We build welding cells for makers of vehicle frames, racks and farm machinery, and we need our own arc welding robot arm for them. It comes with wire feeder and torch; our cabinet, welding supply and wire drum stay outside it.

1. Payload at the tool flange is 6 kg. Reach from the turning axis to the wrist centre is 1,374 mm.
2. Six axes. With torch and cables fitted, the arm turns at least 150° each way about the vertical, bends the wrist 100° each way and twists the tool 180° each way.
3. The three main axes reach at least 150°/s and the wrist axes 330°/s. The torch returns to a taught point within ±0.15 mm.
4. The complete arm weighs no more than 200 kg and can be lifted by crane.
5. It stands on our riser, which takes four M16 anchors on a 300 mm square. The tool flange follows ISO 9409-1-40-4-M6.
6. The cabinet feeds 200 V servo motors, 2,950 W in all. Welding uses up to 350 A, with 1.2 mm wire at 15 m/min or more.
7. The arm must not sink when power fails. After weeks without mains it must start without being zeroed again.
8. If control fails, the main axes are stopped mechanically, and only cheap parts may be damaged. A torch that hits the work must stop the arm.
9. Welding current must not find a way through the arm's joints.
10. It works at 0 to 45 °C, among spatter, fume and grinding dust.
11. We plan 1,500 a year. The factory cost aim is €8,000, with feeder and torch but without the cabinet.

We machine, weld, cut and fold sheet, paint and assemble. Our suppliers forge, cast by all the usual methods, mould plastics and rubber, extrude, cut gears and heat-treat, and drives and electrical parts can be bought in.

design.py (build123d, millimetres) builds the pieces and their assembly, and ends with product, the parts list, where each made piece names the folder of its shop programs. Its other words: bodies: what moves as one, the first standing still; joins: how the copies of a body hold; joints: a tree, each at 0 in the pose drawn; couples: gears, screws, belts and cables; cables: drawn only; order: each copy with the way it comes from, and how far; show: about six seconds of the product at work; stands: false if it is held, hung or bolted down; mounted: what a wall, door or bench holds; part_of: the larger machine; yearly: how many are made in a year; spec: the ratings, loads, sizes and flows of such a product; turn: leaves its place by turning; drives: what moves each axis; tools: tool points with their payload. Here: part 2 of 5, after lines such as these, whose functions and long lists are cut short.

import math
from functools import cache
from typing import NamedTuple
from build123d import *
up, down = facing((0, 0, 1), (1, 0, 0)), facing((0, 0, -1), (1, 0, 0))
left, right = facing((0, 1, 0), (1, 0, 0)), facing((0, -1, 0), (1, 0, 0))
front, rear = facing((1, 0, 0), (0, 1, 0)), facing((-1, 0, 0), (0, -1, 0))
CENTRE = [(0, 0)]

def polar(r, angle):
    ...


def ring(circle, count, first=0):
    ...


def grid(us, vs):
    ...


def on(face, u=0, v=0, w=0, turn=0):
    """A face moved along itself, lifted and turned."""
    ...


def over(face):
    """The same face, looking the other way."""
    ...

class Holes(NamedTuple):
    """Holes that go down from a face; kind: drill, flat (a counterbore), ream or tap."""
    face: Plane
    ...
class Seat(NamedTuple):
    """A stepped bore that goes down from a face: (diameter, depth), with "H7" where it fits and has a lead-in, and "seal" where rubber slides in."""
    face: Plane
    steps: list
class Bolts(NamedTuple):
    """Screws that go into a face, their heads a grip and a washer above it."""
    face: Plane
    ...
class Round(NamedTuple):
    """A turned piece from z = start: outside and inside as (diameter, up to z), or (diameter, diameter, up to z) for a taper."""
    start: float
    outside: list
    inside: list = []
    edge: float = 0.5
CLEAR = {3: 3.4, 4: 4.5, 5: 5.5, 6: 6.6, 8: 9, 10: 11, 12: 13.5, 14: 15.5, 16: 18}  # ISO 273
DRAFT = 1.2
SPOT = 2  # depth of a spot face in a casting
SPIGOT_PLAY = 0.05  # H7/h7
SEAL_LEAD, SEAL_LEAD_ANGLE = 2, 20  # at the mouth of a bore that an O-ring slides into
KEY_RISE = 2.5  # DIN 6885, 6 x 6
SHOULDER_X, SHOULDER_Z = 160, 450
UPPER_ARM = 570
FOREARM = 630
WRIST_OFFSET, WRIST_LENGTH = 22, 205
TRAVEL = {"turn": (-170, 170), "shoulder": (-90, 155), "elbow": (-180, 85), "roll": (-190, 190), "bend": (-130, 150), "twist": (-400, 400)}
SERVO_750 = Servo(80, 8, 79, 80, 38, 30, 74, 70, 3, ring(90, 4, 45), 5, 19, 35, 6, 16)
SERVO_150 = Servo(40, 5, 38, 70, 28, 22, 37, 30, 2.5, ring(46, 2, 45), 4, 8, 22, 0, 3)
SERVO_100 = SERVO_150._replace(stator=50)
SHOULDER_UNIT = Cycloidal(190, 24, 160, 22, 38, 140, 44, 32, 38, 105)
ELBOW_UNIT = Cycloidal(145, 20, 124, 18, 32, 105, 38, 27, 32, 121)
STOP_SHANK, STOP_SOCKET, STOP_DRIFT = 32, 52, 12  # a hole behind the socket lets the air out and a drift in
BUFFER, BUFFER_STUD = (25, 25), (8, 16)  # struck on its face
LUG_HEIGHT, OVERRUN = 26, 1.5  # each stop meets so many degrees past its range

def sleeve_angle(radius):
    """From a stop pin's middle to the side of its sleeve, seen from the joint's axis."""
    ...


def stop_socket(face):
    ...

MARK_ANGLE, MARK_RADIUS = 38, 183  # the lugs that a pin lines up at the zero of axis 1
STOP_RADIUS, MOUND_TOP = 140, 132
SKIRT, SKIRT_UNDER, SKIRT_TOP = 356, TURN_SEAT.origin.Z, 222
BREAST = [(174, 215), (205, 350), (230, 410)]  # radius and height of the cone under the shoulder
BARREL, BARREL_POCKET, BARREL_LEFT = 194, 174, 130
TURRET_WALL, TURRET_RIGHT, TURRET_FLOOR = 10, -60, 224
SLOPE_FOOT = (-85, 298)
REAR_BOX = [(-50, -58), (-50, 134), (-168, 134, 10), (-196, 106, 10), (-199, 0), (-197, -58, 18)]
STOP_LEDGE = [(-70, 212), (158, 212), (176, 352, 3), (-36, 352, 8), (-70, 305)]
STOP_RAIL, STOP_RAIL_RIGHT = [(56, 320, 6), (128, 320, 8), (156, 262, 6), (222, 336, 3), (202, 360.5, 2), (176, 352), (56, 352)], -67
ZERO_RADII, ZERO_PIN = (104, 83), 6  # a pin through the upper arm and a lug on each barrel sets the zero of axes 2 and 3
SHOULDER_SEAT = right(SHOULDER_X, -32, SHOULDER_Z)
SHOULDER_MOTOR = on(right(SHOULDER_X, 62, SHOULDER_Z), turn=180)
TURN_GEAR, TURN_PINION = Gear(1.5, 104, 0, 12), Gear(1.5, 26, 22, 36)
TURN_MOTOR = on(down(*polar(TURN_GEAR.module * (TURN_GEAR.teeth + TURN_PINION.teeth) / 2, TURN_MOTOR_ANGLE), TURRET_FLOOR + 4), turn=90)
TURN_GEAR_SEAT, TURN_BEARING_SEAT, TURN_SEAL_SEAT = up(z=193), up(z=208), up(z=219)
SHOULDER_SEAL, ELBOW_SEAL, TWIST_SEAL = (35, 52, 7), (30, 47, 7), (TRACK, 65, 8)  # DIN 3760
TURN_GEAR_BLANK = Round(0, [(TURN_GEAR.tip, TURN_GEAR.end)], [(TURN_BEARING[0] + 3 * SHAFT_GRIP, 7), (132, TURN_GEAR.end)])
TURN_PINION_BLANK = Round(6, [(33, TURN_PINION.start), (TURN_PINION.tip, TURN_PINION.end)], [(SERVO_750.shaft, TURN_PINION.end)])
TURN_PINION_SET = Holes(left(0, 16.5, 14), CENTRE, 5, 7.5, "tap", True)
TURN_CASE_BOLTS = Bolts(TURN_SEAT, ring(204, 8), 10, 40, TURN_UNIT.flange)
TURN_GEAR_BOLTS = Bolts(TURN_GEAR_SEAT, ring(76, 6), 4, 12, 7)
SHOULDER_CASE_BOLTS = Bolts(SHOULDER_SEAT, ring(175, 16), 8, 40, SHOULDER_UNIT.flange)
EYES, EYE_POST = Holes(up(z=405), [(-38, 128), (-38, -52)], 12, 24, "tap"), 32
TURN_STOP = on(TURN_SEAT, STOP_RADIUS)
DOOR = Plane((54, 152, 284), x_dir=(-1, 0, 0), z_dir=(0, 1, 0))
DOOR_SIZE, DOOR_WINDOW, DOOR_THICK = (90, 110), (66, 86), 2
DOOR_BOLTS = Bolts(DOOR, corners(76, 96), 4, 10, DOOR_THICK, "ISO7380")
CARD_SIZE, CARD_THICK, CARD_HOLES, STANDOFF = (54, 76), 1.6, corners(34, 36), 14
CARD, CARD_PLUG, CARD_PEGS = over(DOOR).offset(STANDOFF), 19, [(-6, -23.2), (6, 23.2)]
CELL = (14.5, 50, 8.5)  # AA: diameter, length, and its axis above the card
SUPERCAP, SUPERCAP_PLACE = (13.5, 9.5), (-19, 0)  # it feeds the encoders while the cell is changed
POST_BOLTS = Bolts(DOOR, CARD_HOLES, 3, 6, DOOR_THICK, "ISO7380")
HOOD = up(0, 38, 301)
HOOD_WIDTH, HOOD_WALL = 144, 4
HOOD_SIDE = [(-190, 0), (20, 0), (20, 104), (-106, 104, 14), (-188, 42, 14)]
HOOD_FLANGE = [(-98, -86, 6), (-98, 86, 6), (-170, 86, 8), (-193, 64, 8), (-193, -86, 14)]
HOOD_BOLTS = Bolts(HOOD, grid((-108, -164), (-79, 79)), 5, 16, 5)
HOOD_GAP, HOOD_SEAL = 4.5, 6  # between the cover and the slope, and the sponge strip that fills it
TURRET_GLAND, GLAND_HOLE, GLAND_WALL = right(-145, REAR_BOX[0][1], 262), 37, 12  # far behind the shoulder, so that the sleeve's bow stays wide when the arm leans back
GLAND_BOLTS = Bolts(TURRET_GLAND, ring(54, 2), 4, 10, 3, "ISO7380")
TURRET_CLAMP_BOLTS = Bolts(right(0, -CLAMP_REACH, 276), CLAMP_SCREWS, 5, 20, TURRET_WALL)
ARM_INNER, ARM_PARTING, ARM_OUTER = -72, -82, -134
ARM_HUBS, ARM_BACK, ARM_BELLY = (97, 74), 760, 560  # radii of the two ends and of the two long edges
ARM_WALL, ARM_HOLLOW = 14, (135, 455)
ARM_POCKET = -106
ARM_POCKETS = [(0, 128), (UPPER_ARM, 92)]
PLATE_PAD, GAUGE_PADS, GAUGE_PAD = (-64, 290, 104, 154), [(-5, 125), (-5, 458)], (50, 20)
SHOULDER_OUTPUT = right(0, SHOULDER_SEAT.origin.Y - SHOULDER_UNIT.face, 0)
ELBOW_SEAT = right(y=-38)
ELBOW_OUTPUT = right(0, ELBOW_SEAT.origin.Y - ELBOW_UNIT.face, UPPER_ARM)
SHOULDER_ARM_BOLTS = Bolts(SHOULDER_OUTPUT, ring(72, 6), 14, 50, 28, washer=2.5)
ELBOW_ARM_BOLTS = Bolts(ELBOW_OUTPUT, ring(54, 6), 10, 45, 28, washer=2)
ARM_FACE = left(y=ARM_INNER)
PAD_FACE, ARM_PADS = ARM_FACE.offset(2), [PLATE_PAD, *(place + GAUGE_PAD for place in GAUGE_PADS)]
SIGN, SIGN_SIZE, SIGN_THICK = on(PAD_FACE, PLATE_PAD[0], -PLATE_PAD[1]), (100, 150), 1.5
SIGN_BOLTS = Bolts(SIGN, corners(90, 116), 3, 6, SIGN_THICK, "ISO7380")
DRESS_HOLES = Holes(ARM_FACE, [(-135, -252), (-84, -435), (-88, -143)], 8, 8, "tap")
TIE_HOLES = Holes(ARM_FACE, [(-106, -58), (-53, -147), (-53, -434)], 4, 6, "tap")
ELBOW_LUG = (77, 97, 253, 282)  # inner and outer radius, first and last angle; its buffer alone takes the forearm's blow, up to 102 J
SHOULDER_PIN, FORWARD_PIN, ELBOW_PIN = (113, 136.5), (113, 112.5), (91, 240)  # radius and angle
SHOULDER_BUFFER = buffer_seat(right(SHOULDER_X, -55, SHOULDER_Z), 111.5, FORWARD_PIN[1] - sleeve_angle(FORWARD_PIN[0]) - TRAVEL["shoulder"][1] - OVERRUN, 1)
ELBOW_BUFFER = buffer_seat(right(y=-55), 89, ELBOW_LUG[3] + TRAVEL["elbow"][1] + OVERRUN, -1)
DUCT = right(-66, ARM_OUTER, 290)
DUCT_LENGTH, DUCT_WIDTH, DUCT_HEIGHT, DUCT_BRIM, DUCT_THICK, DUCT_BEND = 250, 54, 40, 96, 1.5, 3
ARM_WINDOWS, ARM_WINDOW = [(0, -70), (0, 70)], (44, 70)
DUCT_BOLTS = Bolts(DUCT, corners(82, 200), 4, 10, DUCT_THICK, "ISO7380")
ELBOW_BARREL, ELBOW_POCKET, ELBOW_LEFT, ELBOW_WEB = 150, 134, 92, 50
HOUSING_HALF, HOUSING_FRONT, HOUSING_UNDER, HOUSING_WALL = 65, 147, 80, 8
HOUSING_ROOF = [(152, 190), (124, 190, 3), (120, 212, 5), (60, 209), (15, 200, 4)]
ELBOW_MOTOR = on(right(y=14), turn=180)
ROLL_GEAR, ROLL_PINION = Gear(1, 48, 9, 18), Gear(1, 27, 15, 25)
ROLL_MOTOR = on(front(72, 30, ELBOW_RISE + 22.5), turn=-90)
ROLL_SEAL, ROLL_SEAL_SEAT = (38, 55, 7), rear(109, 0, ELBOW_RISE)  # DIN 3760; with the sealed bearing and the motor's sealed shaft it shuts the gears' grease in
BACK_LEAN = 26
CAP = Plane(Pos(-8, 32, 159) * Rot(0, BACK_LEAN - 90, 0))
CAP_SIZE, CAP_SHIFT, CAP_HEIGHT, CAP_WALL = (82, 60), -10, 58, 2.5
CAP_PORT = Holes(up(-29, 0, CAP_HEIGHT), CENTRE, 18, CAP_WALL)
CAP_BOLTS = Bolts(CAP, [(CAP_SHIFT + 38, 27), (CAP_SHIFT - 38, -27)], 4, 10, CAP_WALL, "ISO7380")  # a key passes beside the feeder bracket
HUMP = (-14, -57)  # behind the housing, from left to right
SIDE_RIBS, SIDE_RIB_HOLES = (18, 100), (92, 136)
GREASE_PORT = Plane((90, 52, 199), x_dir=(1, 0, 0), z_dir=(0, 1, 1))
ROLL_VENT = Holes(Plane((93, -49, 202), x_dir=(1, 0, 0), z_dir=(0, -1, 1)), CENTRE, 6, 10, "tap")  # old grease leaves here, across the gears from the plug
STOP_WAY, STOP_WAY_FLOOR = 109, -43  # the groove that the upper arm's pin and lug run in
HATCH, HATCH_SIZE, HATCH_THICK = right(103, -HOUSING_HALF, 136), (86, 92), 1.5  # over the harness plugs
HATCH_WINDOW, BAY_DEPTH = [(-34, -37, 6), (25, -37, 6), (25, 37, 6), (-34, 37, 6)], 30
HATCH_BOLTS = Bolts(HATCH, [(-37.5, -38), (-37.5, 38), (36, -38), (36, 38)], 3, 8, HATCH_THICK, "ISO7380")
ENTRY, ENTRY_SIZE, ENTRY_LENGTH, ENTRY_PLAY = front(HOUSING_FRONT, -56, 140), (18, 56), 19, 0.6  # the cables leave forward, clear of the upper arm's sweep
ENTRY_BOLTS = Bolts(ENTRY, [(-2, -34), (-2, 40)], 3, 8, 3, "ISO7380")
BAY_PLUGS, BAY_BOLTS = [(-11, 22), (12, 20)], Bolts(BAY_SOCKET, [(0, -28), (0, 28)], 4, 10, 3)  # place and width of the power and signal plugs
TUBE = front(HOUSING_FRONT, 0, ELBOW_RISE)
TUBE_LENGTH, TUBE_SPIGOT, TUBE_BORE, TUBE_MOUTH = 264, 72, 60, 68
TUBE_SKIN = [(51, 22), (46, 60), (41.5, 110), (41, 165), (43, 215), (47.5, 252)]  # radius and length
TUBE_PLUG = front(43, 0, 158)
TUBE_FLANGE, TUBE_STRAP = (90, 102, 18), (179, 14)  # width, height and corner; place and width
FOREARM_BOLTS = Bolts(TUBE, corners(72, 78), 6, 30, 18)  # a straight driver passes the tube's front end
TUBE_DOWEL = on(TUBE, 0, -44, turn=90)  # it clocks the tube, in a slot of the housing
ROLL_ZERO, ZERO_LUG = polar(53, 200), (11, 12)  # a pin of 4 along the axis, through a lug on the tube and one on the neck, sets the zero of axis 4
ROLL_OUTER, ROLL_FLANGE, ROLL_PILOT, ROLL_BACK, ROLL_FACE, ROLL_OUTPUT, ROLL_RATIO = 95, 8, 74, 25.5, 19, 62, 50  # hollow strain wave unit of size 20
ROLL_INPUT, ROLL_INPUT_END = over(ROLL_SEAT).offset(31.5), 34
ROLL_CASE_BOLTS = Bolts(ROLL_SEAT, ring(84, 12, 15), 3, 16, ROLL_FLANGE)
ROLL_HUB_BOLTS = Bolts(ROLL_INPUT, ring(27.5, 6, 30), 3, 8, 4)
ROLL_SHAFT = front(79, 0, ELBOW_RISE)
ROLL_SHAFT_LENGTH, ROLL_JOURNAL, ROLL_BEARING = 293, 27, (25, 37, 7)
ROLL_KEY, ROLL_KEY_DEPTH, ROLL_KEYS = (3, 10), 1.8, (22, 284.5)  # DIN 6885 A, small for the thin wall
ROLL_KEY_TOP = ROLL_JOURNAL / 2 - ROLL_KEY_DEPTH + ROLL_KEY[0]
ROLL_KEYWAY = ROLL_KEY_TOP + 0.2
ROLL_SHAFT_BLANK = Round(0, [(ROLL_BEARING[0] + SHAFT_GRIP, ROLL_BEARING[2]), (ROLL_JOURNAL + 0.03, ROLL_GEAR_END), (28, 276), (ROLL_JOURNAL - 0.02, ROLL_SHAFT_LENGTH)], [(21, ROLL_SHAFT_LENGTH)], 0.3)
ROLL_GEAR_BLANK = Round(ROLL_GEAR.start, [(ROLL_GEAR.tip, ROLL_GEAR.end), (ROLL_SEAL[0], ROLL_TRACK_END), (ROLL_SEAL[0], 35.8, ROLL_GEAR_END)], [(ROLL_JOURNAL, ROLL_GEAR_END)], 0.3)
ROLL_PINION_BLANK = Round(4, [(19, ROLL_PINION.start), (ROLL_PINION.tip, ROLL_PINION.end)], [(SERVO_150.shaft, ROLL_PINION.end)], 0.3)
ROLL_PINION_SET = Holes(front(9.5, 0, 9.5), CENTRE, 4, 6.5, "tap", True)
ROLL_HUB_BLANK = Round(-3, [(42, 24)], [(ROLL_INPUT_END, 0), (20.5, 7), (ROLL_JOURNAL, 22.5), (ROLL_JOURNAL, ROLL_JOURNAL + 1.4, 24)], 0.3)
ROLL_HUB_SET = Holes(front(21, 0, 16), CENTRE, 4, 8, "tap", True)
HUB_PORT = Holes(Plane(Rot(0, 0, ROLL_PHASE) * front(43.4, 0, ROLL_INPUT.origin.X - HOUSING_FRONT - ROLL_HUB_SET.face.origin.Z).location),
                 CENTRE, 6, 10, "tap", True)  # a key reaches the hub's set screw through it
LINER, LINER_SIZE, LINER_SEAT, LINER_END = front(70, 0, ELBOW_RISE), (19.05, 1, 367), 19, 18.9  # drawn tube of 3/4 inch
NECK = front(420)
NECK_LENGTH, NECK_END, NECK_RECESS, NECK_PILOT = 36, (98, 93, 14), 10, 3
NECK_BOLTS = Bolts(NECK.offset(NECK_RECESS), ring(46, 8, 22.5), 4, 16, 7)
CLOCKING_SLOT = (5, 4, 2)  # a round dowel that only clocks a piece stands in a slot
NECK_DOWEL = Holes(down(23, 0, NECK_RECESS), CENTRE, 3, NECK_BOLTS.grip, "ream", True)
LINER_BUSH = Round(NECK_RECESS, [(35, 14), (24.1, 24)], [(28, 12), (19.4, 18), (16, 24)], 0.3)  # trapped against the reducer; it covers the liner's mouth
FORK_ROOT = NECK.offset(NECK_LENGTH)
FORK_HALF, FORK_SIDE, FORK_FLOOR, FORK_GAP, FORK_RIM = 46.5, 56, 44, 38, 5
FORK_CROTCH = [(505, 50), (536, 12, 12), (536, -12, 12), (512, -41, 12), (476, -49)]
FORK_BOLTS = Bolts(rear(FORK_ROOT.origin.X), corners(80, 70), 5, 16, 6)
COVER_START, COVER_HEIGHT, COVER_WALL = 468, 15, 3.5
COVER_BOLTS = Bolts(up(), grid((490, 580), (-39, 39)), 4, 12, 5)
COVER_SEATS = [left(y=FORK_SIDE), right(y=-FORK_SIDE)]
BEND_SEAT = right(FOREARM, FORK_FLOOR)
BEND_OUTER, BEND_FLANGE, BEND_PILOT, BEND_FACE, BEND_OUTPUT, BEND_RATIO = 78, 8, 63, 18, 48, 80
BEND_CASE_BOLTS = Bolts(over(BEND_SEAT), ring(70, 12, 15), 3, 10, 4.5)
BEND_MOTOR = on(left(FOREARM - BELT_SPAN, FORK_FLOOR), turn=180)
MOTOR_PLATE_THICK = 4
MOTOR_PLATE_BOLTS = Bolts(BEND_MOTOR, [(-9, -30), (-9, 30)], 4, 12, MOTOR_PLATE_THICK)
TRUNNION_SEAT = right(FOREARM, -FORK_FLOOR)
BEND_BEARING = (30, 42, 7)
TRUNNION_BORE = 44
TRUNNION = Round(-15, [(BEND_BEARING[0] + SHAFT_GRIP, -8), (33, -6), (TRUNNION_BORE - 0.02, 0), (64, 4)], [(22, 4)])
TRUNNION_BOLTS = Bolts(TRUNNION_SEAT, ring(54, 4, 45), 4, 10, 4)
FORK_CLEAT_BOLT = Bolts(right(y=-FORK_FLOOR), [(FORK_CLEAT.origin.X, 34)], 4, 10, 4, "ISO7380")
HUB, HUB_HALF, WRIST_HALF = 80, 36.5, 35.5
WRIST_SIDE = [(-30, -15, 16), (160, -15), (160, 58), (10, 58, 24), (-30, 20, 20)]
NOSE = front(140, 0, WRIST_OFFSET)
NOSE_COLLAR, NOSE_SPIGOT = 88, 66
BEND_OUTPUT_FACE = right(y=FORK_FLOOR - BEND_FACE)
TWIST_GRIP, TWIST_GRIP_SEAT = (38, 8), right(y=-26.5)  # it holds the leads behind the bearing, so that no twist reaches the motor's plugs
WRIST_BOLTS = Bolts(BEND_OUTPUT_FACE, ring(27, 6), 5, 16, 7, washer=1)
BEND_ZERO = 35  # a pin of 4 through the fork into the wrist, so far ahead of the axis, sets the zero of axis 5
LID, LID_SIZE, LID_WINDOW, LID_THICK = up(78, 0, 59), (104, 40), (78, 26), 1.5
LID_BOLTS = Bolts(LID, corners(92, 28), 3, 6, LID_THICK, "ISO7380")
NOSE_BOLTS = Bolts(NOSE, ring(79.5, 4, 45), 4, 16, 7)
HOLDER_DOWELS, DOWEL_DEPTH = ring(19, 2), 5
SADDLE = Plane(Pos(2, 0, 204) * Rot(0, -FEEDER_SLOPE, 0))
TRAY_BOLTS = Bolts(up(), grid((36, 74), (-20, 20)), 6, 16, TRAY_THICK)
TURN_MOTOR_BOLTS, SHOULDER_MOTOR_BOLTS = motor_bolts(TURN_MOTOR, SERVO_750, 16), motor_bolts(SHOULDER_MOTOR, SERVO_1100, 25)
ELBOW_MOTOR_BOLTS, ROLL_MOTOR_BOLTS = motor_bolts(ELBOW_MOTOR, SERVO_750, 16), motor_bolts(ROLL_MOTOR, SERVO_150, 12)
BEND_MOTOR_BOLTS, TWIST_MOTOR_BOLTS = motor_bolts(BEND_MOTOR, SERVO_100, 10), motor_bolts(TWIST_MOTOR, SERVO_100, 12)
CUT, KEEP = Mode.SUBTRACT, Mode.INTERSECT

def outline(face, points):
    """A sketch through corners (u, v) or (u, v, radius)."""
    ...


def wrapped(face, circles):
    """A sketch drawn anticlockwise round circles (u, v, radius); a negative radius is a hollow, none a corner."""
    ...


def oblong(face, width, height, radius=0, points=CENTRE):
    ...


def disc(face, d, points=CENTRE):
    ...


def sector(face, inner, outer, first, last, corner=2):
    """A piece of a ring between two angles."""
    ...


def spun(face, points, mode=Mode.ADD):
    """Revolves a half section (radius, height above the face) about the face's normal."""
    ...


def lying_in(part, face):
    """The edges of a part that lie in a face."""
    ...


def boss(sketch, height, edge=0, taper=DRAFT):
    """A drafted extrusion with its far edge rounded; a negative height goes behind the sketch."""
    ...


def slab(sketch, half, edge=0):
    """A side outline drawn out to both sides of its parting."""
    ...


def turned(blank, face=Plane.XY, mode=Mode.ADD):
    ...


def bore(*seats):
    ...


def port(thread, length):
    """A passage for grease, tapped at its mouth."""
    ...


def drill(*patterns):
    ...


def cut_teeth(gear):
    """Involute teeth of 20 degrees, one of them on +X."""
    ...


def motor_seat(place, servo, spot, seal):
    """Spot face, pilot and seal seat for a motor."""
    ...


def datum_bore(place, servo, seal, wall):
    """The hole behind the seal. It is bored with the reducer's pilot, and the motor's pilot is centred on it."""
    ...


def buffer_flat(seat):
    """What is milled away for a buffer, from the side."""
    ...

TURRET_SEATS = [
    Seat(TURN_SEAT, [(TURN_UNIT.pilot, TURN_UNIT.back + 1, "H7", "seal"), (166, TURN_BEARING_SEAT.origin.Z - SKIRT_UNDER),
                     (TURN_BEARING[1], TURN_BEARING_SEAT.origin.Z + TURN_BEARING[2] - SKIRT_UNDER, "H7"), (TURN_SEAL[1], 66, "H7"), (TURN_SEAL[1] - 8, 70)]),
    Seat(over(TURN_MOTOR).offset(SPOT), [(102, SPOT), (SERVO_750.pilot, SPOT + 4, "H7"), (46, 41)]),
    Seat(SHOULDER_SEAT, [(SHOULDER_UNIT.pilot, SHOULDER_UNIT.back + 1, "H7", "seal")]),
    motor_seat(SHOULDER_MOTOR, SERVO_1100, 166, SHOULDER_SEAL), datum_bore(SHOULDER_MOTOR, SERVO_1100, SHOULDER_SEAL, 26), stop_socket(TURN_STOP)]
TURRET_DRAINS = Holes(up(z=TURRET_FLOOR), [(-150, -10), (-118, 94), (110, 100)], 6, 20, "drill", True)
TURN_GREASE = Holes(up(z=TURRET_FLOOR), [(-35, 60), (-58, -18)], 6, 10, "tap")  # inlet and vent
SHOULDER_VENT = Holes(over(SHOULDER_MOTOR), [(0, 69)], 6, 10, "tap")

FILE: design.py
TURRET_HOLES = [*port(TURN_GREASE, 17), *port(SHOULDER_VENT, 40), Holes(TURN_STOP, CENTRE, STOP_DRIFT, TURRET_FLOOR - SKIRT_UNDER, "drill", True),
                TURN_CASE_BOLTS.tapped(), TURN_MOTOR_BOLTS.tapped(), HOOD_BOLTS.tapped(), EYES, SHOULDER_CASE_BOLTS.tapped(),
                SHOULDER_MOTOR_BOLTS.tapped(), DOOR_BOLTS.tapped(), GLAND_BOLTS.tapped(through=GLAND_WALL), TURRET_CLAMP_BOLTS.clear(),
                Holes(SHOULDER_BUFFER, CENTRE, BUFFER_STUD[0], BUFFER_STUD[1] + 2, "tap"), Holes(SHOULDER_SEAT, [(0, ZERO_RADII[0])], ZERO_PIN, -SHOULDER_SEAT.origin.Y, "ream", True),
                Holes(down(z=SKIRT_UNDER + 8), [polar(MARK_RADIUS, -MARK_ANGLE)], 6, 16, "drill", True)]


@cache
def turret_skin():
    slope_x, slope_z = SLOPE_FOOT
    with BuildPart() as breast:
        spun(on(up(), turn=180), [(0, BREAST[0][1]), BREAST[0], (*BREAST[1], 200), BREAST[2], (0, BREAST[2][1])])
        extrude(outline(front(), [(-30, 200), (153, 200), (120, 420), (-30, 420)]), 300, both=True, mode=KEEP)
        extrude(outline(right(), [(-62, 200), (300, 200), (300, 420), (40, 420), (-62, 298, 20)]), 200, both=True, mode=KEEP)
        fillet([e for e in breast.faces().sort_by(Axis.Y)[-1].edges() if BREAST[0][1] + 1 < e.center().Z < BREAST[2][1] - 1], 9)
    with BuildPart() as turret:
        tower = wrapped(right(), [(slope_x, 212, 0), (100, 212, 0), (112, 341, -12), (SHOULDER_X, SHOULDER_Z, BARREL / 2), (slope_x, slope_z, 0)])
        add([boss(tower, -BARREL_LEFT, 4), boss(tower, -SHOULDER_SEAT.origin.Y)])
        add(breast.part)
        add([boss(outline(right(), STOP_LEDGE), -TURRET_RIGHT, 1.5), boss(outline(right(), STOP_RAIL), -STOP_RAIL_RIGHT)])
        add(boss(oblong(right(SHOULDER_X, 0, SHOULDER_Z + ZERO_RADII[0] - 4), 22, 22, 6), -SHOULDER_SEAT.origin.Y))
        extrude(outline(up(z=SKIRT_UNDER), REAR_BOX), slope_z - SKIRT_UNDER)
        extrude(outline(HOOD, HOOD_FLANGE), slope_z - HOOD.origin.Z)
        spun(on(up(), turn=180), [(0, SKIRT_UNDER), (SKIRT / 2, SKIRT_UNDER), (SKIRT / 2, SKIRT_TOP, 6), (40, SKIRT_TOP + 14), (0, SKIRT_TOP + 14)])
        add(boss(oblong(DOOR.offset(-34), DOOR_SIZE[0] + 7, DOOR_SIZE[1] + 7, 10), 34, taper=3))
        add(boss(oblong(left(-122, 120, 240), 76, 104, 8), 26, 4, 3))
        add(boss(oblong(left(-134, 120, 181), 40, 36, 6), 22, 3, 3))
        for x, y in EYES.points:
            spun(on(EYES.face, x, y), [(0, 0), (EYE_POST / 2, 0), (EYE_POST / 2, -84, 15), (0, -84)])
        extrude(oblong(on(up(*polar(MARK_RADIUS - 7, MARK_ANGLE), SKIRT_UNDER + 8), turn=MARK_ANGLE), 34, 56, 12), 16)
    return turret.part


@cache
def turret_room():
    axis = right(SHOULDER_X, BARREL_LEFT, SHOULDER_Z)
    inner_left, inner_right = BARREL_LEFT - TURRET_WALL, TURRET_RIGHT + TURRET_WALL
    with BuildPart() as room:
        extrude(outline(right(y=inner_left), [(-90, TURRET_FLOOR), (220, TURRET_FLOOR), (220, 400), (76, 468), (-90, 274)]), inner_left - SHOULDER_SEAT.origin.Y - TURRET_WALL)
        spun(on(up(), turn=180), [(0, 200), (BREAST[0][0] - 14, 200), (BREAST[1][0] - 11, 350), (BREAST[1][0] + 10, 480), (0, 480)], KEEP)
        extrude(disc(axis, BARREL), 200, mode=CUT)
        extrude(outline(right(), [(-90, TURRET_FLOOR), (148, TURRET_FLOOR, 8), (162, 340, 8), (-30, 340, 8), (-90, 268)]), -inner_right)
        extrude(outline(up(z=TURRET_FLOOR), [(-70, -46), (-70, 122), (-163, 122, 8), (-186, 100, 8), (-186, -46, 12)]), 62)
        extrude(oblong(on(HOOD, -100, 0, -30), 160, 124, 12), 140)
        add(boss(disc(axis, BARREL_POCKET), BARREL_LEFT - SHOULDER_MOTOR.origin.Y - SPOT, 2))
        extrude(oblong(on(on(axis, *polar(94, 215), 12), turn=215), 40, 50, 8), 44)
        add(boss(disc(SHOULDER_SEAT, 146), -68, 8))
        extrude(oblong(DOOR, *DOOR_WINDOW, 8), -40)
        extrude(disc(TURRET_GLAND, GLAND_HOLE), -20)
        extrude(disc(up(z=TURRET_FLOOR), 92), 7, mode=CUT)
        extrude(disc(over(TURN_MOTOR).offset(SPOT), 100), -8, mode=CUT)
    return room.part


@cache
def turret_groove():
    """The hollow under the skirt, closed at the front for the stop pin and round the pinion."""
    with BuildPart() as groove:
        spun(up(), [(114, SKIRT_UNDER), (168, SKIRT_UNDER), (167, 212, 8), (116, 212, 8)])
        extrude(oblong(up(STOP_RADIUS), 80, 76), 220, mode=CUT)
        extrude(disc(TURN_MOTOR, 64), 100, mode=CUT)
    return groove.part


def make_turret():
    with BuildPart() as turret:
        add(turret_skin())
        add([turret_room(), turret_groove()], mode=CUT)
        bore(*TURRET_SEATS)
        extrude(buffer_flat(SHOULDER_BUFFER), 30, mode=CUT)
        drill(*TURRET_HOLES, TURRET_DRAINS)
    return turret.part


def make_centre_gear():
    with BuildPart() as gear:
        turned(TURN_GEAR_BLANK)
        cut_teeth(TURN_GEAR)
        drill(TURN_GEAR_BOLTS.clear(TURN_GEAR_SEAT))
    return gear.part


def keyway(servo, start, length):
    extrude(oblong(up(servo.shaft / 2, 0, start), 2 * KEY_RISE + 0.6, servo.key), length, mode=CUT)


def make_turn_pinion():
    with BuildPart() as pinion:
        turned(TURN_PINION_BLANK)
        cut_teeth(TURN_PINION)
        keyway(SERVO_750, 0, TURN_PINION.end)
        drill(TURN_PINION_SET)
    return pinion.part


def slope(gap):
    """What lies under the turret's slope or within a gap of it, in the cover's frame."""
    run, rise = SHOULDER_X - SLOPE_FOOT[0], SHOULDER_Z - SLOPE_FOOT[1]
    angle = math.degrees(math.atan2(rise, run) + math.asin(BARREL / 2 / math.hypot(run, rise)))
    foot = on(right(SLOPE_FOOT[0], -HOOD.origin.Y, SLOPE_FOOT[1] - HOOD.origin.Z), turn=angle)
    return slab(oblong(on(foot, 80, gap - 60), 220, 120), BARREL_LEFT)


@cache
def hood_body(inset):
    half = HOOD_WIDTH / 2 - inset
    with BuildSketch(right()) as side:
        add(outline(up(), [(HOOD_SIDE[0][0] - 0.5, -10), (HOOD_SIDE[1][0], -10), *HOOD_SIDE[2:]]))
        if inset:
            offset(amount=-inset)
    with BuildPart() as body:
        extrude(side.sketch, HOOD_WIDTH, both=True)
        extrude(outline(front(), [(-half, 0), (half, 0), (half - 4, 110), (4 - half, 110)]), 200, both=True, mode=KEEP)
        fillet([e for e in body.edges() if abs(e.center().Y) > half - 5 and e.center().Z > 1 and e.center().X < 0], 12 - inset)
    return body.part


@cache
def turret_cover_skin():
    with BuildPart() as cover:
        add(hood_body(0))
        extrude(outline(up(), HOOD_FLANGE), HOOD_BOLTS.grip)
    return cover.part


@cache
def turret_cover_room():
    """The inside, and the open front that follows the turret's slope."""
    with BuildPart() as room:
        add(hood_body(HOOD_WALL))
        add(slope(HOOD_GAP))
        split(bisect_by=up())
    return room.part


def make_turret_cover():
    with BuildPart() as cover:
        add(turret_cover_skin())
        add(turret_cover_room(), mode=CUT)
        drill(HOOD_BOLTS.clear(HOOD))
    return cover.part


def make_cover_seal():
    """It follows the cover's front edge and turns under its two feet."""
    with BuildPart() as seal:
        add((hood_body(0) & slope(HOOD_GAP)) - [hood_body(HOOD_SEAL), slope(HOOD_GAP - HOOD_SEAL)])
        extrude(oblong(up(), 14, HOOD_SEAL, points=grid([SLOPE_FOOT[0] - 6], [side * (HOOD_WIDTH - HOOD_SEAL) / 2 for side in (-1, 1)])), -4.5)
    return seal.part


def make_battery_door():
    with BuildPart() as door:
        extrude(oblong(up(), *DOOR_SIZE, 7), DOOR_THICK)
        drill(DOOR_BOLTS.clear(DOOR), POST_BOLTS.clear(DOOR))
    return door.part


def make_battery_card():
    with BuildPart() as card:
        extrude(oblong(up(), *CARD_SIZE), CARD_THICK)
        extrude(disc(up(), 3.2, CARD_HOLES), CARD_THICK, mode=CUT)
        extrude(disc(up(), 2.6, CARD_PEGS), CARD_THICK, mode=CUT)
    return card.part


def make_cell_holder():
    d, length, axis = CELL
    with BuildPart() as holder:
        extrude(oblong(up(), d + 2, length + 8), axis)
        extrude(disc(left(z=axis), d), length / 2, both=True, mode=CUT)
        extrude(disc(up(), 2.5, CARD_PEGS), -CARD_THICK - 1)
    return holder.part


def make_lithium_cell():
    d, length, axis = CELL
    with BuildPart() as cell:
        extrude(disc(left(z=axis), d), length / 2, both=True)
    return cell.part


def make_supercapacitor():
    with BuildPart() as capacitor:
        turned(Round(0, [SUPERCAP]))
    return capacitor.part


# ---------------------------------------------------------------- upper arm

def arm_outline(y, inset=0):
    """Two hubs joined by a convex back and a hollow belly, all tangent."""
    hubs = [Vector(0, 0), Vector(0, UPPER_ARM)]

    def touching(radius):
        a, b = (abs(radius - hub) for hub in ARM_HUBS)
        z = (a * a - b * b + UPPER_ARM ** 2) / (2 * UPPER_ARM)
        centre = Vector(math.sqrt(a * a - z * z), z)
        reach = abs(radius - inset)
        return [centre + (hubs[0] - centre).normalized() * reach, centre - Vector(reach, 0), centre + (hubs[1] - centre).normalized() * reach]

    back, belly = touching(ARM_BACK), touching(-ARM_BELLY)
    with BuildSketch(right(y=y)) as sketch:
        with BuildLine():
            ThreePointArc(*back)
            ThreePointArc(back[2], (0, UPPER_ARM + ARM_HUBS[1] - inset), belly[2])
            ThreePointArc(*belly[::-1])
            ThreePointArc(belly[0], (0, inset - ARM_HUBS[0]), back[0])
        make_face()
    return sketch.sketch


ARM_STOPS = [left(x, ARM_INNER, z + hub) for (x, z), hub in ((polar(*SHOULDER_PIN), 0), (polar(*ELBOW_PIN), UPPER_ARM), (polar(*FORWARD_PIN), 0))]
ARM_SOCKETS = [stop_socket(face) for face in ARM_STOPS]
ARM_DRIFTS = Holes(right(y=ARM_OUTER), [(face.origin.X, face.origin.Z) for face in ARM_STOPS], STOP_DRIFT, ARM_INNER - ARM_OUTER - STOP_SOCKET, "drill", True)
ARM_SEATS = [Seat(ARM_FACE, [(SHOULDER_UNIT.output, ARM_INNER - SHOULDER_OUTPUT.origin.Y, "H7")]),
             Seat(left(0, ARM_INNER, UPPER_ARM), [(ELBOW_UNIT.output, ARM_INNER - ELBOW_OUTPUT.origin.Y, "H7")])]
ARM_ZEROS = [Holes(ARM_FACE, [(0, -ZERO_RADII[0])], ZERO_PIN, 10, "ream"), Holes(ARM_FACE.offset(LUG_HEIGHT), [(0, ZERO_RADII[1] - UPPER_ARM)], ZERO_PIN, 10, "ream")]
GAUGE_HOLES = [Holes(PAD_FACE, [(x + u, -z) for x, z in GAUGE_PADS for u in us], d, 8, kind) for us, d, kind in (((-15, 15), 6, "tap"), ((-6,), 5, "ream"))]
ARM_GREASE = Holes(right(y=ARM_POCKET + 2), [(0, 0), (0, UPPER_ARM)], 6, 8, "tap")
ARM_TOOLING = port(DRESS_HOLES, ARM_INNER - ARM_OUTER)[0]._replace(points=DRESS_HOLES.points[1:])  # two of them run through, to screw the casting down for milling
ARM_HOLES = [SHOULDER_ARM_BOLTS.clear(), SHOULDER_ARM_BOLTS.sunk(SPOT), ELBOW_ARM_BOLTS.clear(), ELBOW_ARM_BOLTS.sunk(SPOT), DRESS_HOLES, TIE_HOLES,
             ARM_DRIFTS, DUCT_BOLTS.tapped(through=ARM_WALL), Holes(right(y=ARM_POCKET), ARM_GREASE.points, 15, 2, "flat"),
             *port(ARM_GREASE, 28), *ARM_ZEROS, *GAUGE_HOLES, SIGN_BOLTS.tapped()]


@cache
def arm_skin():
    with BuildPart() as arm:
        add([boss(arm_outline(ARM_PARTING), ARM_PARTING - ARM_INNER, 5), boss(arm_outline(ARM_PARTING), ARM_PARTING - ARM_OUTER, 22)])
        for z, d in ARM_POCKETS:
            add(boss(disc(right(0, ARM_OUTER, z), d), ARM_OUTER - ARM_POCKET, 4, 8), mode=CUT)
        for x, z, width, height in ARM_PADS:
            add(boss(oblong(left(x, ARM_INNER, z), width + 4, height + 4, 7), 2, taper=40))
        add(boss(sector(right(0, ARM_INNER, UPPER_ARM), *ELBOW_LUG), -LUG_HEIGHT, 1))
    return arm.part


@cache
def arm_room():
    low, high = ARM_HOLLOW
    with BuildPart() as room:
        extrude(arm_outline(ARM_INNER - ARM_WALL - 2, ARM_WALL + 8), ARM_INNER - ARM_OUTER - 2 * ARM_WALL - 2)
        extrude(oblong(right(z=(low + high) / 2), 400, high - low), 200, mode=KEEP)
        fillet(room.edges(), 8)
        extrude(oblong(DUCT, *ARM_WINDOW, ARM_WINDOW[0] / 2, ARM_WINDOWS), -ARM_WALL - 4)
    return room.part


def make_upper_arm():
    with BuildPart() as arm:
        add(arm_skin())
        add(arm_room(), mode=CUT)
        bore(*ARM_SEATS, *ARM_SOCKETS)
        drill(*ARM_HOLES, ARM_TOOLING)
    return arm.part


def make_warning_plate():
    with BuildPart() as plate:
        extrude(oblong(up(), *SIGN_SIZE, 3), SIGN_THICK)
        drill(SIGN_BOLTS.clear(SIGN))
    return plate.part


DUCT_HOLES = DUCT_BOLTS.clear(DUCT)._replace(d=5)


def make_harness_cover():
    wall, brim, t, r = DUCT_WIDTH / 2, DUCT_BRIM / 2, DUCT_THICK, DUCT_BEND
    half = [(wall, DUCT_HEIGHT, r), (wall, 0, r + t), (brim, 0), (brim, t), (wall + t, t, r), (wall + t, DUCT_HEIGHT + t, r + t)]
    with BuildPart() as cover:
        extrude(outline(right(), half + [(-p[0], *p[1:]) for p in half[::-1]]), DUCT_LENGTH / 2, both=True)
        drill(DUCT_HOLES)
    return cover.part


# ---------------------------------------------------------------- elbow housing and forearm

BULKHEAD = HOUSING_FRONT - ROLL_SHAFT.origin.X  # depth of the bearing's shoulder
SEAL_DEPTH = HOUSING_FRONT - ROLL_SEAL_SEAT.origin.X
HOUSING_SEATS = [
    Seat(ELBOW_SEAT, [(ELBOW_UNIT.pilot, ELBOW_UNIT.back + 1, "H7", "seal")]),
    motor_seat(ELBOW_MOTOR, SERVO_750, 110, ELBOW_SEAL), datum_bore(ELBOW_MOTOR, SERVO_750, ELBOW_SEAL, 20),
    Seat(TUBE, [(TUBE_SPIGOT, 6, "H7"), (ROLL_SEAL[1] + 3, SEAL_DEPTH - SEAL_LEAD), (ROLL_SEAL[1], SEAL_DEPTH + ROLL_SEAL[2], "H7", "seal"),
                (ROLL_GEAR.tip + 2, BULKHEAD - ROLL_BEARING[2]), (ROLL_BEARING[1], BULKHEAD + 1, "H7")]),  # the reducer locates the shaft, so its bearing floats
    Seat(over(ROLL_MOTOR).offset(2), [(54, 2), (SERVO_150.pilot, 30, "H7")])]
LINER_HOLE = Holes(TUBE.offset(-BULKHEAD - 1), CENTRE, LINER_SEAT, 8, "ream", True)
ELBOW_CASE_BOLTS = Bolts(ELBOW_SEAT, ring(135, 16), 6, 35, ELBOW_UNIT.flange)
ELBOW_VENT = Holes(over(ELBOW_MOTOR), [(-47, 0)], 6, 10, "tap")
ELBOW_ZERO = Holes(ELBOW_SEAT, [(0, -ZERO_RADII[1])], ZERO_PIN, -ELBOW_SEAT.origin.Y, "ream", True)
HOUSING_DRAIN = Holes(right(y=HUMP[1]), [(-58, 110)], 6, HUMP[0] - HUMP[1], "drill", True)  # it also holds the casting on the mill
HOUSING_HOLES = [ELBOW_CASE_BOLTS.tapped(), ELBOW_MOTOR_BOLTS.tapped(), FOREARM_BOLTS.tapped(), LINER_HOLE,
                 Holes(left(y=HOUSING_HALF + 3), grid(SIDE_RIBS, [-z for z in SIDE_RIB_HOLES]), 5, 6, "tap"),
                 Holes(ELBOW_BUFFER, CENTRE, BUFFER_STUD[0], BUFFER_STUD[1] + 2, "tap"), ELBOW_ZERO, HOUSING_DRAIN,
                 HATCH_BOLTS.tapped()._replace(depth=HOUSING_WALL + 1.5), BAY_BOLTS.tapped(), ENTRY_BOLTS.tapped(),
                 *port(ELBOW_VENT, 21), TRAY_BOLTS._replace(face=SADDLE).tapped(), CAP_BOLTS.tapped(), ROLL_MOTOR_BOLTS.tapped(),
                 Holes(GREASE_PORT, CENTRE, 10, 10, "tap"), Holes(GREASE_PORT, CENTRE, 6, 60, "drill", True), *port(ROLL_VENT, 62)]


def cap_outline(face, grow=0):
    """The motor cap's rim with its two ears."""
    with BuildSketch(face) as sketch:
        add(oblong(up(CAP_SHIFT), CAP_SIZE[0] + grow, CAP_SIZE[1] + grow, 22))
        add(wrapped(up(), [(u, v, 5.5) for u, v in CAP_BOLTS.points]))
    return sketch.sketch

@cache
def housing_skin():
    radius, ahead = ELBOW_BARREL / 2, HOUSING_ROOF[0][0]
    heel = HOUSING_ROOF[-1][0] - (HOUSING_ROOF[-1][1] - HOUSING_UNDER) * math.tan(math.radians(BACK_LEAN))
    web = wrapped(right(), [(0, 0, radius - 1), (196, -38, -124), (200, 88, 0), (200, 110, 0), (-32, 100, 0)])
    with BuildPart() as housing:
        add(slab(outline(right(), [(ahead, HOUSING_UNDER), *HOUSING_ROOF, (heel, HOUSING_UNDER, 6)]), HOUSING_HALF, 2.5))
        for side in (1, -1):
            extrude(outline(front(), [(side * 71, 180), (side * 71, 220), (side * 31, 220)]), 160, both=True, mode=CUT)
        add([boss(web, -ELBOW_WEB, 5), boss(web, -ELBOW_SEAT.origin.Y)])
        add([boss(disc(on(right(), turn=90), ELBOW_BARREL), -ELBOW_LEFT, 2), boss(disc(on(right(), turn=90), ELBOW_BARREL), -ELBOW_SEAT.origin.Y)])
        with BuildPart():
            add(boss(outline(right(y=HUMP[0]), [(-73, 0), (20, 0), (20, 184), (-22, 184, 14), (-78, 152, 18)]), HUMP[0] - HUMP[1], 8))
            extrude(outline(front(), [(ELBOW_SEAT.origin.Y, -5), (ELBOW_SEAT.origin.Y, 83), (-70, 86), (-70, -5)]), 100, both=True, mode=CUT)
        extrude(oblong(on(SADDLE, 54), 64, 60, 8), -14)
        extrude(cap_outline(CAP, 4), -8)
        add(boss(oblong(right(z=4 - ZERO_RADII[1]), 18, 22, 6), -ELBOW_SEAT.origin.Y))
        foot = [on(ELBOW_BUFFER, u, 0, 2.5).origin for u in (-16.5, 15)]
        add(boss(outline(right(), [(foot[0].X, foot[0].Z), (foot[1].X, foot[1].Z, 3), (100, 90), (48, 90), (48, 61), (60, 48)]), HOUSING_HALF))  # the stop buffer's block
        pin = ELBOW_PIN[1] + TRAVEL["elbow"][0] - OVERRUN - sleeve_angle(ELBOW_PIN[0])
        add(boss(sector(right(y=STOP_WAY_FLOOR), 60, STOP_WAY, pin, 170), 30, taper=-DRAFT), mode=CUT)
        for x in SIDE_RIBS:
            add(boss(oblong(left(x, HOUSING_HALF, sum(SIDE_RIB_HOLES) / 2), 15, 58, 7.5), 3, taper=20))
        split(bisect_by=TUBE, keep=Keep.BOTTOM)
    return housing.part


@cache
def housing_room():
    inner, bulkhead = HOUSING_HALF - HOUSING_WALL, ROLL_MOTOR.origin.X - 2
    with BuildPart() as room:
        extrude(outline(right(), [(-26, 92, 6), (bulkhead, 92, 6), (bulkhead, 182, 6), (18, 182, 6)]), inner, both=True)
        extrude(outline(right(y=HUMP[0] - 7), [(-64, 95, 8), (20, 95), (20, 174), (-20, 174, 8), (-67, 146, 10)]), HUMP[0] - HUMP[1] - 14)
        extrude(disc(over(ROLL_MOTOR).offset(2), 55), 100)
        extrude(oblong(on(CAP, CAP_SHIFT), CAP_SIZE[0] - 6, CAP_SIZE[1] - 12, 19), -16)
        add(boss(disc(right(y=ELBOW_LEFT), ELBOW_POCKET), ELBOW_LEFT - ELBOW_MOTOR.origin.Y - SPOT, 6))
        add(boss(disc(ELBOW_SEAT, 112), -32, 3))
        extrude(oblong(up(4, 32, 55), 34, 20, 8), 45)
        extrude(outline(right(y=-inner), [(40, 88, 6), (128, 88, 6), (128, 176, 6), (40, 176, 6)]), HOUSING_WALL - BAY_DEPTH)
        extrude(disc(right(y=STOP_WAY_FLOOR + HOUSING_WALL), 2 * (STOP_WAY + HOUSING_WALL)), 30, mode=CUT)
        extrude(outline(HATCH, HATCH_WINDOW), -BAY_DEPTH)
        extrude(oblong(ENTRY, *ENTRY_SIZE), -ENTRY_LENGTH - 6)
    return room.part


def make_elbow_housing():
    with BuildPart() as housing:
        add(housing_skin())
        add(housing_room(), mode=CUT)
        bore(*HOUSING_SEATS)
        extrude(buffer_flat(ELBOW_BUFFER), 30, mode=CUT)
        extrude(oblong(TUBE_DOWEL, *CLOCKING_SLOT), -DOWEL_DEPTH - 1, mode=CUT)
        drill(*HOUSING_HOLES)
    return housing.part


def make_elbow_cover():
    with BuildPart() as cover:
        extrude(oblong(up(), *HATCH_SIZE, 8), HATCH_THICK)
        drill(HATCH_BOLTS.clear(HATCH))
    return cover.part


def cap_body(inset):
    """It stands on the leaning back of the housing; its upper side lies level."""
    height, (length, width) = CAP_HEIGHT - inset, (size - 2 * inset for size in CAP_SIZE)
    lean, taper = (height * math.tan(math.radians(angle)) for angle in (BACK_LEAN, DRAFT))
    with BuildPart() as body:
        loft([oblong(up(CAP_SHIFT), length, width, 22 - inset),
              oblong(up(CAP_SHIFT - lean / 2, 0, height), length - lean - 2 * taper, width - 2 * taper, 22 - inset - taper)], ruled=True)
        fillet(lying_in(body, up(z=height)), 8 - inset)
    return body.part


@cache
def motor_cap_outside():
    with BuildPart() as cap:
        add(cap_body(0))
        extrude(cap_outline(up(), -4), CAP_WALL)
    return cap.part


def make_motor_cap():
    with BuildPart() as cap:
        add(motor_cap_outside())
        add(cap_body(CAP_WALL), mode=CUT)
        drill(CAP_BOLTS.clear(CAP), CAP_PORT)
    return cap.part


def make_roll_pinion():
    with BuildPart() as pinion:
        turned(ROLL_PINION_BLANK)
        cut_teeth(ROLL_PINION)
        drill(ROLL_PINION_SET)
    return pinion.part


def roll_keyway():
    extrude(oblong(up(ROLL_KEYWAY - 3), 6, ROLL_KEY[0]), 40, both=True, mode=CUT)


def make_roll_gear():
    with BuildPart() as gear:
        turned(ROLL_GEAR_BLANK)
        cut_teeth(ROLL_GEAR)
        roll_keyway()
    return gear.part


LINER_BLANK = Round(0, [(LINER_END, LINER_HOLE.depth), (LINER_END, LINER_SIZE[0], 10), (LINER_SIZE[0], LINER_SIZE[2])], [(LINER_SIZE[0] - 2 * LINER_SIZE[1], LINER_SIZE[2])], 0.3)
KEY_SEATS = [front(ROLL_KEY_TOP - ROLL_KEY[0], 0, z) for z in ROLL_KEYS]
ROLL_HUB_HOLES = [ROLL_HUB_BOLTS.clear(ROLL_INPUT), ROLL_HUB_BOLTS.sunk(20, ROLL_INPUT)._replace(d=6)]


def make_roll_hub():
    with BuildPart() as hub:
        turned(ROLL_HUB_BLANK)
        roll_keyway()
        drill(*ROLL_HUB_HOLES, ROLL_HUB_SET)
    return hub.part


def make_roll_shaft():
    with BuildPart() as shaft:
        turned(ROLL_SHAFT_BLANK)
        for seat in KEY_SEATS:
            extrude(oblong(seat, *ROLL_KEY, ROLL_KEY[0] / 2), ROLL_KEY[0], mode=CUT)
    return shaft.part


def make_cable_liner():
    with BuildPart() as liner:
        turned(LINER_BLANK)
    return liner.part


FOREARM_SEATS = [Seat(up(z=TUBE_LENGTH), [(ROLL_PILOT, ROLL_BACK + 2, "H7")])]
ROLL_ZEROS = [Holes(up(*ROLL_ZERO, TUBE_LENGTH), CENTRE, 4, ZERO_LUG[1] + 1, "ream", True), Holes(down(*ROLL_ZERO), CENTRE, 4, 7, "ream")]
FOREARM_HOLES = [FOREARM_BOLTS.clear(TUBE), ROLL_CASE_BOLTS.tapped(TUBE), Holes(TUBE_PLUG, CENTRE, 16, 14, "drill", True), ROLL_ZEROS[0], HUB_PORT,
                 Holes(down(*TUBE.to_local_coords(TUBE_DOWEL.origin)), CENTRE, 4, DOWEL_DEPTH, "ream")]
SPIGOT_LENGTH = 5


def zero_lug(face):
    (u, v), r = ROLL_ZERO, ZERO_LUG[0] / 2
    return wrapped(face, [(u, v, r), (u + 14, v - r - 3, 0), (u + 10, v + r + 5, 0)])


@cache
def forearm_skin():
    with BuildPart() as tube:
        with BuildSketch(Plane.YZ):
            with BuildLine():
                Polyline(TUBE_SKIN[-1], (TUBE_SKIN[-1][0], TUBE_LENGTH), (0, TUBE_LENGTH), (0, 0), (TUBE_SKIN[0][0], 0), TUBE_SKIN[0])
                Spline(*TUBE_SKIN)
            make_face()
        revolve(axis=Axis.Z)
        width, height, corner = TUBE_FLANGE
        half = [(width / 2, 1 - height / 2, corner), (width / 2, height / 2 - 1, corner), (0, height / 2 + 0.2)]
        extrude(outline(up(), half + [(-u, -v, *r) for u, v, *r in half]), FOREARM_BOLTS.grip)
        for u, v in FOREARM_BOLTS.points:
            a, b = math.copysign(1, u), math.copysign(1, v)
            notch = [(u - 6 * a, v - 6 * b, 6), (u + 24 * a, v - 7 * b), (u + 24 * a, v + 24 * b), (u - 6 * a, v + 24 * b)]
            far = [(p[0] + 6 * a, p[1] + 6 * b, *p[2:]) for p in notch]
            loft([outline(up(z=FOREARM_BOLTS.grip), notch), outline(up(z=56), notch), outline(up(z=112), far)], ruled=True, mode=CUT)
        add(boss(disc(TUBE_PLUG.offset(-8), 30), 8, taper=15))
        extrude(zero_lug(up(z=TUBE_LENGTH)), -ZERO_LUG[1])
    return tube.part


@cache
def forearm_room():
    with BuildPart() as room:
        spun(up(), [(0, -SPIGOT_LENGTH), (TUBE_BORE / 2, -SPIGOT_LENGTH), (TUBE_BORE / 2, 90), (TUBE_MOUTH / 2, 120), (TUBE_MOUTH / 2, TUBE_LENGTH), (0, TUBE_LENGTH)])
    return room.part


def make_forearm_tube():
    with BuildPart() as tube:
        add(forearm_skin())
        turned(Round(-SPIGOT_LENGTH, [(TUBE_SPIGOT - SPIGOT_PLAY, 2)]))
        add(forearm_room(), mode=CUT)
        bore(*FOREARM_SEATS)
        drill(*FOREARM_HOLES)
    return tube.part


# ---------------------------------------------------------------- fork

NECK_FLOOR = NECK_RECESS + NECK_BOLTS.grip
NECK_SEATS = [Seat(down(), [(91, 3), (ROLL_PILOT + 2, NECK_RECESS - NECK_PILOT), (ROLL_OUTPUT, NECK_RECESS, "H7"), (36, LINER_BUSH.outside[0][1]), (24, NECK_FLOOR + 1, "H7")]),
              Seat(up(z=NECK_FLOOR + 2), [(55, 2)])]
NECK_HOLES = [NECK_BOLTS.clear(NECK), FORK_BOLTS.clear(NECK), FORK_BOLTS.sunk(NECK_LENGTH - FORK_BOLTS.grip, NECK), ROLL_ZEROS[1], NECK_DOWEL]


@cache
def neck_skin():
    with BuildPart() as neck:
        add(boss(disc(up(z=NECK_RECESS + 1), ROLL_OUTER + 1), -NECK_RECESS - 1))
        width, height, radius = NECK_END
        ends = sorted(math.degrees(math.atan2(v.Y, v.X)) for v in oblong(up(), *NECK_END).vertices())
        with BuildSketch(up(z=NECK_RECESS + 1)) as collar:
            with BuildLine():
                for a, b in zip(ends, ends[1:] + [ends[0] + 360]):
                    CenterArc((0, 0), (ROLL_OUTER + 1) / 2, a, b - a)
            make_face()
        loft([collar.sketch, oblong(up(z=NECK_LENGTH - 4), width, height, radius)], ruled=True)
        add(boss(oblong(up(z=NECK_LENGTH - 4), width, height, radius), 4, taper=-DRAFT))
        add(boss(zero_lug(up(z=NECK_LENGTH)), -NECK_LENGTH, taper=1.5))  # a rib runs on from the lug, flush with the flank, so that the die opens
        add(boss(oblong(down(-width / 2 - 10.3, 0, NECK_LENGTH), 20, height), NECK_LENGTH - ZERO_LUG[1], 1.5, 1.5), mode=CUT)
    return neck.part


@cache
def neck_room():
    return boss(oblong(up(z=NECK_LENGTH), 80, 62, 28), NECK_FLOOR + 2 - NECK_LENGTH, 2, 3)


def make_fork_neck():
    with BuildPart() as neck:
        add(neck_skin())
        add(neck_room(), mode=CUT)
        bore(*NECK_SEATS)
        drill(*NECK_HOLES)
    return neck.part


def make_liner_bush():
    with BuildPart() as bush:
        turned(LINER_BUSH)
    return bush.part


def cheek(face, inset=0):
    """The outline of a side cover."""
    r = FORK_HALF - 1.5
    return wrapped(face, [(FOREARM, 0, r - inset), (COVER_START + 20, r - 20, 20 - inset), (COVER_START + 20, 20 - r, 20 - inset)])


def cheek_pocket(face):
    """The room under a side cover, with the bosses of its screws."""
    with BuildSketch(face) as pocket:
        add(cheek(up(), FORK_RIM))
        add(disc(up(), 11, COVER_BOLTS.points), mode=CUT)
        fillet([v for v in pocket.vertices() if any(abs(math.dist((v.X, v.Y), p) - 5.5) < 0.01 and abs(v.Y - p[1]) > 0.01 for p in COVER_BOLTS.points)], 5.5)
    return pocket.sketch


FORK_SEATS = [Seat(over(BEND_SEAT), [(BEND_PILOT, FORK_FLOOR - FORK_GAP, "H7")]), Seat(TRUNNION_SEAT, [(TRUNNION_BORE, FORK_FLOOR - FORK_GAP, "H7")])]
FORK_DOWELS = [(12, -38), (12, 38)]
DOWEL_SLOT = on(FORK_BOLTS.face, -FORK_DOWELS[1][0], FORK_DOWELS[1][1])  # the second dowel only clocks the fork
FORK_HOLES = [FORK_BOLTS.tapped(), *(COVER_BOLTS._replace(face=side).tapped() for side in COVER_SEATS), MOTOR_PLATE_BOLTS.tapped(),
              BEND_CASE_BOLTS.tapped(through=FORK_FLOOR - FORK_GAP), TRUNNION_BOLTS.tapped(through=FORK_FLOOR - FORK_GAP), FORK_CLEAT_BOLT.tapped(through=FORK_FLOOR - FORK_GAP),
              Holes(FORK_BOLTS.face, [(-u, v) for u, v in FORK_DOWELS[:1]], 4, 7, "ream"), Holes(TRUNNION_SEAT, [(BEND_ZERO, 0)], 4, FORK_FLOOR - FORK_GAP, "ream", True)]
NECK_HOLES.append(Holes(up(z=NECK_LENGTH), FORK_DOWELS, 4, 6, "ream"))


@cache
def fork_block():
    root = FORK_ROOT.origin.X
    with BuildPart() as fork:
        add(slab(wrapped(right(), [(FOREARM, 0, FORK_HALF), (root - 8, FORK_HALF, 0), (root - 8, -FORK_HALF, 0)]), FORK_SIDE))
        width, height, radius = NECK_END
        flare = [oblong(FORK_ROOT.offset(x), width + 1.3 * x, height + 0.2 * x - 0.4, radius) for x in (0, 230)]
        loft(flare, ruled=True, mode=KEEP)
    return fork.part


def fork_gap():
    return outline(right(), [*FORK_CROTCH, (476, -70), (700, -70), (700, 70), (505, 70)])


def motor_way():
    return oblong(right(BEND_MOTOR.origin.X), 46, 46, 6)


def fork_mouth():
    return oblong(on(FORK_ROOT, -5), 74, 52, 12)


@cache
def fork_room():
    with BuildPart() as room:
        extrude(motor_way(), FORK_FLOOR, both=True)
        extrude(outline(right(y=24), [(474, -28, 6), (512, -30, 6), (512, 30, 6), (474, 28, 6)]), FORK_FLOOR + 24)
        extrude(fork_mouth(), 24)
    return room.part


def make_fork():
    with BuildPart() as fork:
        add(fork_block())
        extrude(fork_gap(), FORK_GAP, both=True, mode=CUT)
        for side in COVER_SEATS:
            extrude(cheek_pocket(side), FORK_FLOOR - FORK_SIDE, mode=CUT)
        add(fork_room(), mode=CUT)
        bore(*FORK_SEATS)
        drill(*FORK_HOLES)
        extrude(oblong(DOWEL_SLOT, 4, 6, 2), -7, mode=CUT)
    return fork.part


@cache
def side_cover_skin():
    return boss(cheek(up()), COVER_HEIGHT, 11, 6)


@cache
def side_cover_room():
    with BuildPart() as room:
        add(boss(cheek(up(), COVER_WALL), COVER_HEIGHT - COVER_WALL, 11 - COVER_WALL, 6))
        for x, y in COVER_BOLTS.points:
            add(boss(oblong(down(x, y + math.copysign(4, y), COVER_HEIGHT), 14, 22, 7), COVER_HEIGHT, taper=2), mode=CUT)
    return room.part


SIDE_COVER_HOLES = [COVER_BOLTS.clear(), COVER_BOLTS.sunk(COVER_HEIGHT - COVER_BOLTS.grip)]


def make_side_cover():
    with BuildPart() as cover:
        add(side_cover_skin())
        add(side_cover_room(), mode=CUT)
        drill(*SIDE_COVER_HOLES)
    return cover.part


def make_bend_motor_plate():
    half = [(21, 22, 4), (2, 26, 4), (-1, 36, 4), (-21, 36, 4)]
    with BuildPart() as plate:
        extrude(outline(up(), half + [(u, -v, r) for u, v, r in half[::-1]]), MOTOR_PLATE_THICK)
        extrude(disc(up(), SERVO_100.pilot + 0.3), MOTOR_PLATE_THICK, mode=CUT)
        extrude(oblong(up(), 8, CLEAR[4], CLEAR[4] / 2, MOTOR_PLATE_BOLTS.points), MOTOR_PLATE_THICK, mode=CUT)  # the slots tension the belt
        drill(BEND_MOTOR_BOLTS.tapped(BEND_MOTOR, MOTOR_PLATE_THICK))
    return plate.part


def make_trunnion():
    with BuildPart() as trunnion:
        turned(TRUNNION)
        drill(TRUNNION_BOLTS.clear(TRUNNION_SEAT))
    return trunnion.part


# ---------------------------------------------------------------- wrist

WRIST_SEATS = [Seat(left(y=HUB_HALF), [(BEND_PILOT + 2, 8.5), (BEND_OUTPUT, HUB_HALF - BEND_OUTPUT_FACE.origin.Y, "H7")]),
               Seat(right(y=-HUB_HALF), [(BEND_BEARING[1], HUB_HALF + TWIST_GRIP_SEAT.origin.Y, "H7"), (TWIST_GRIP[0], HUB_HALF + BEND_OUTPUT_FACE.origin.Y - WRIST_BOLTS.grip)]),  # the bearing floats in it
               Seat(NOSE, [(NOSE_SPIGOT, 4, "H7")])]
WRIST_DATUM = Seat(over(BEND_OUTPUT_FACE), [(14, WRIST_BOLTS.grip + 3, "H7")])  # bored with the reducer's seat; the bearing's seat is centred on it
WRIST_HOLES = [WRIST_BOLTS.clear(), NOSE_BOLTS.tapped(), LID_BOLTS.tapped(), Holes(right(y=-HUB_HALF), [(BEND_ZERO, 0)], 4, 5, "ream")]


@cache
def wrist_skin():
    with BuildPart() as wrist:
        add(slab(outline(right(), WRIST_SIDE), WRIST_HALF, 13))
        split(bisect_by=NOSE.offset(-3), keep=Keep.BOTTOM)
        add(slab(disc(right(), HUB), HUB_HALF, 3))
        spun(NOSE, [(0, 0), (NOSE_COLLAR / 2 + 2, 0), (NOSE_COLLAR / 2 + 2, -6), (30, -8), (0, -8)])
        extrude(oblong(LID, LID_SIZE[0] + 2, LID_SIZE[1] + 2, 6), -4)
        for side in (left(0, WRIST_HALF, WRIST_OFFSET), right(0, -WRIST_HALF, WRIST_OFFSET)):
            add(boss(wrapped(side, [(88, 0, 22), (136, -22, 0), (136, 22, 0)]), 1, taper=45))
    return wrist.part
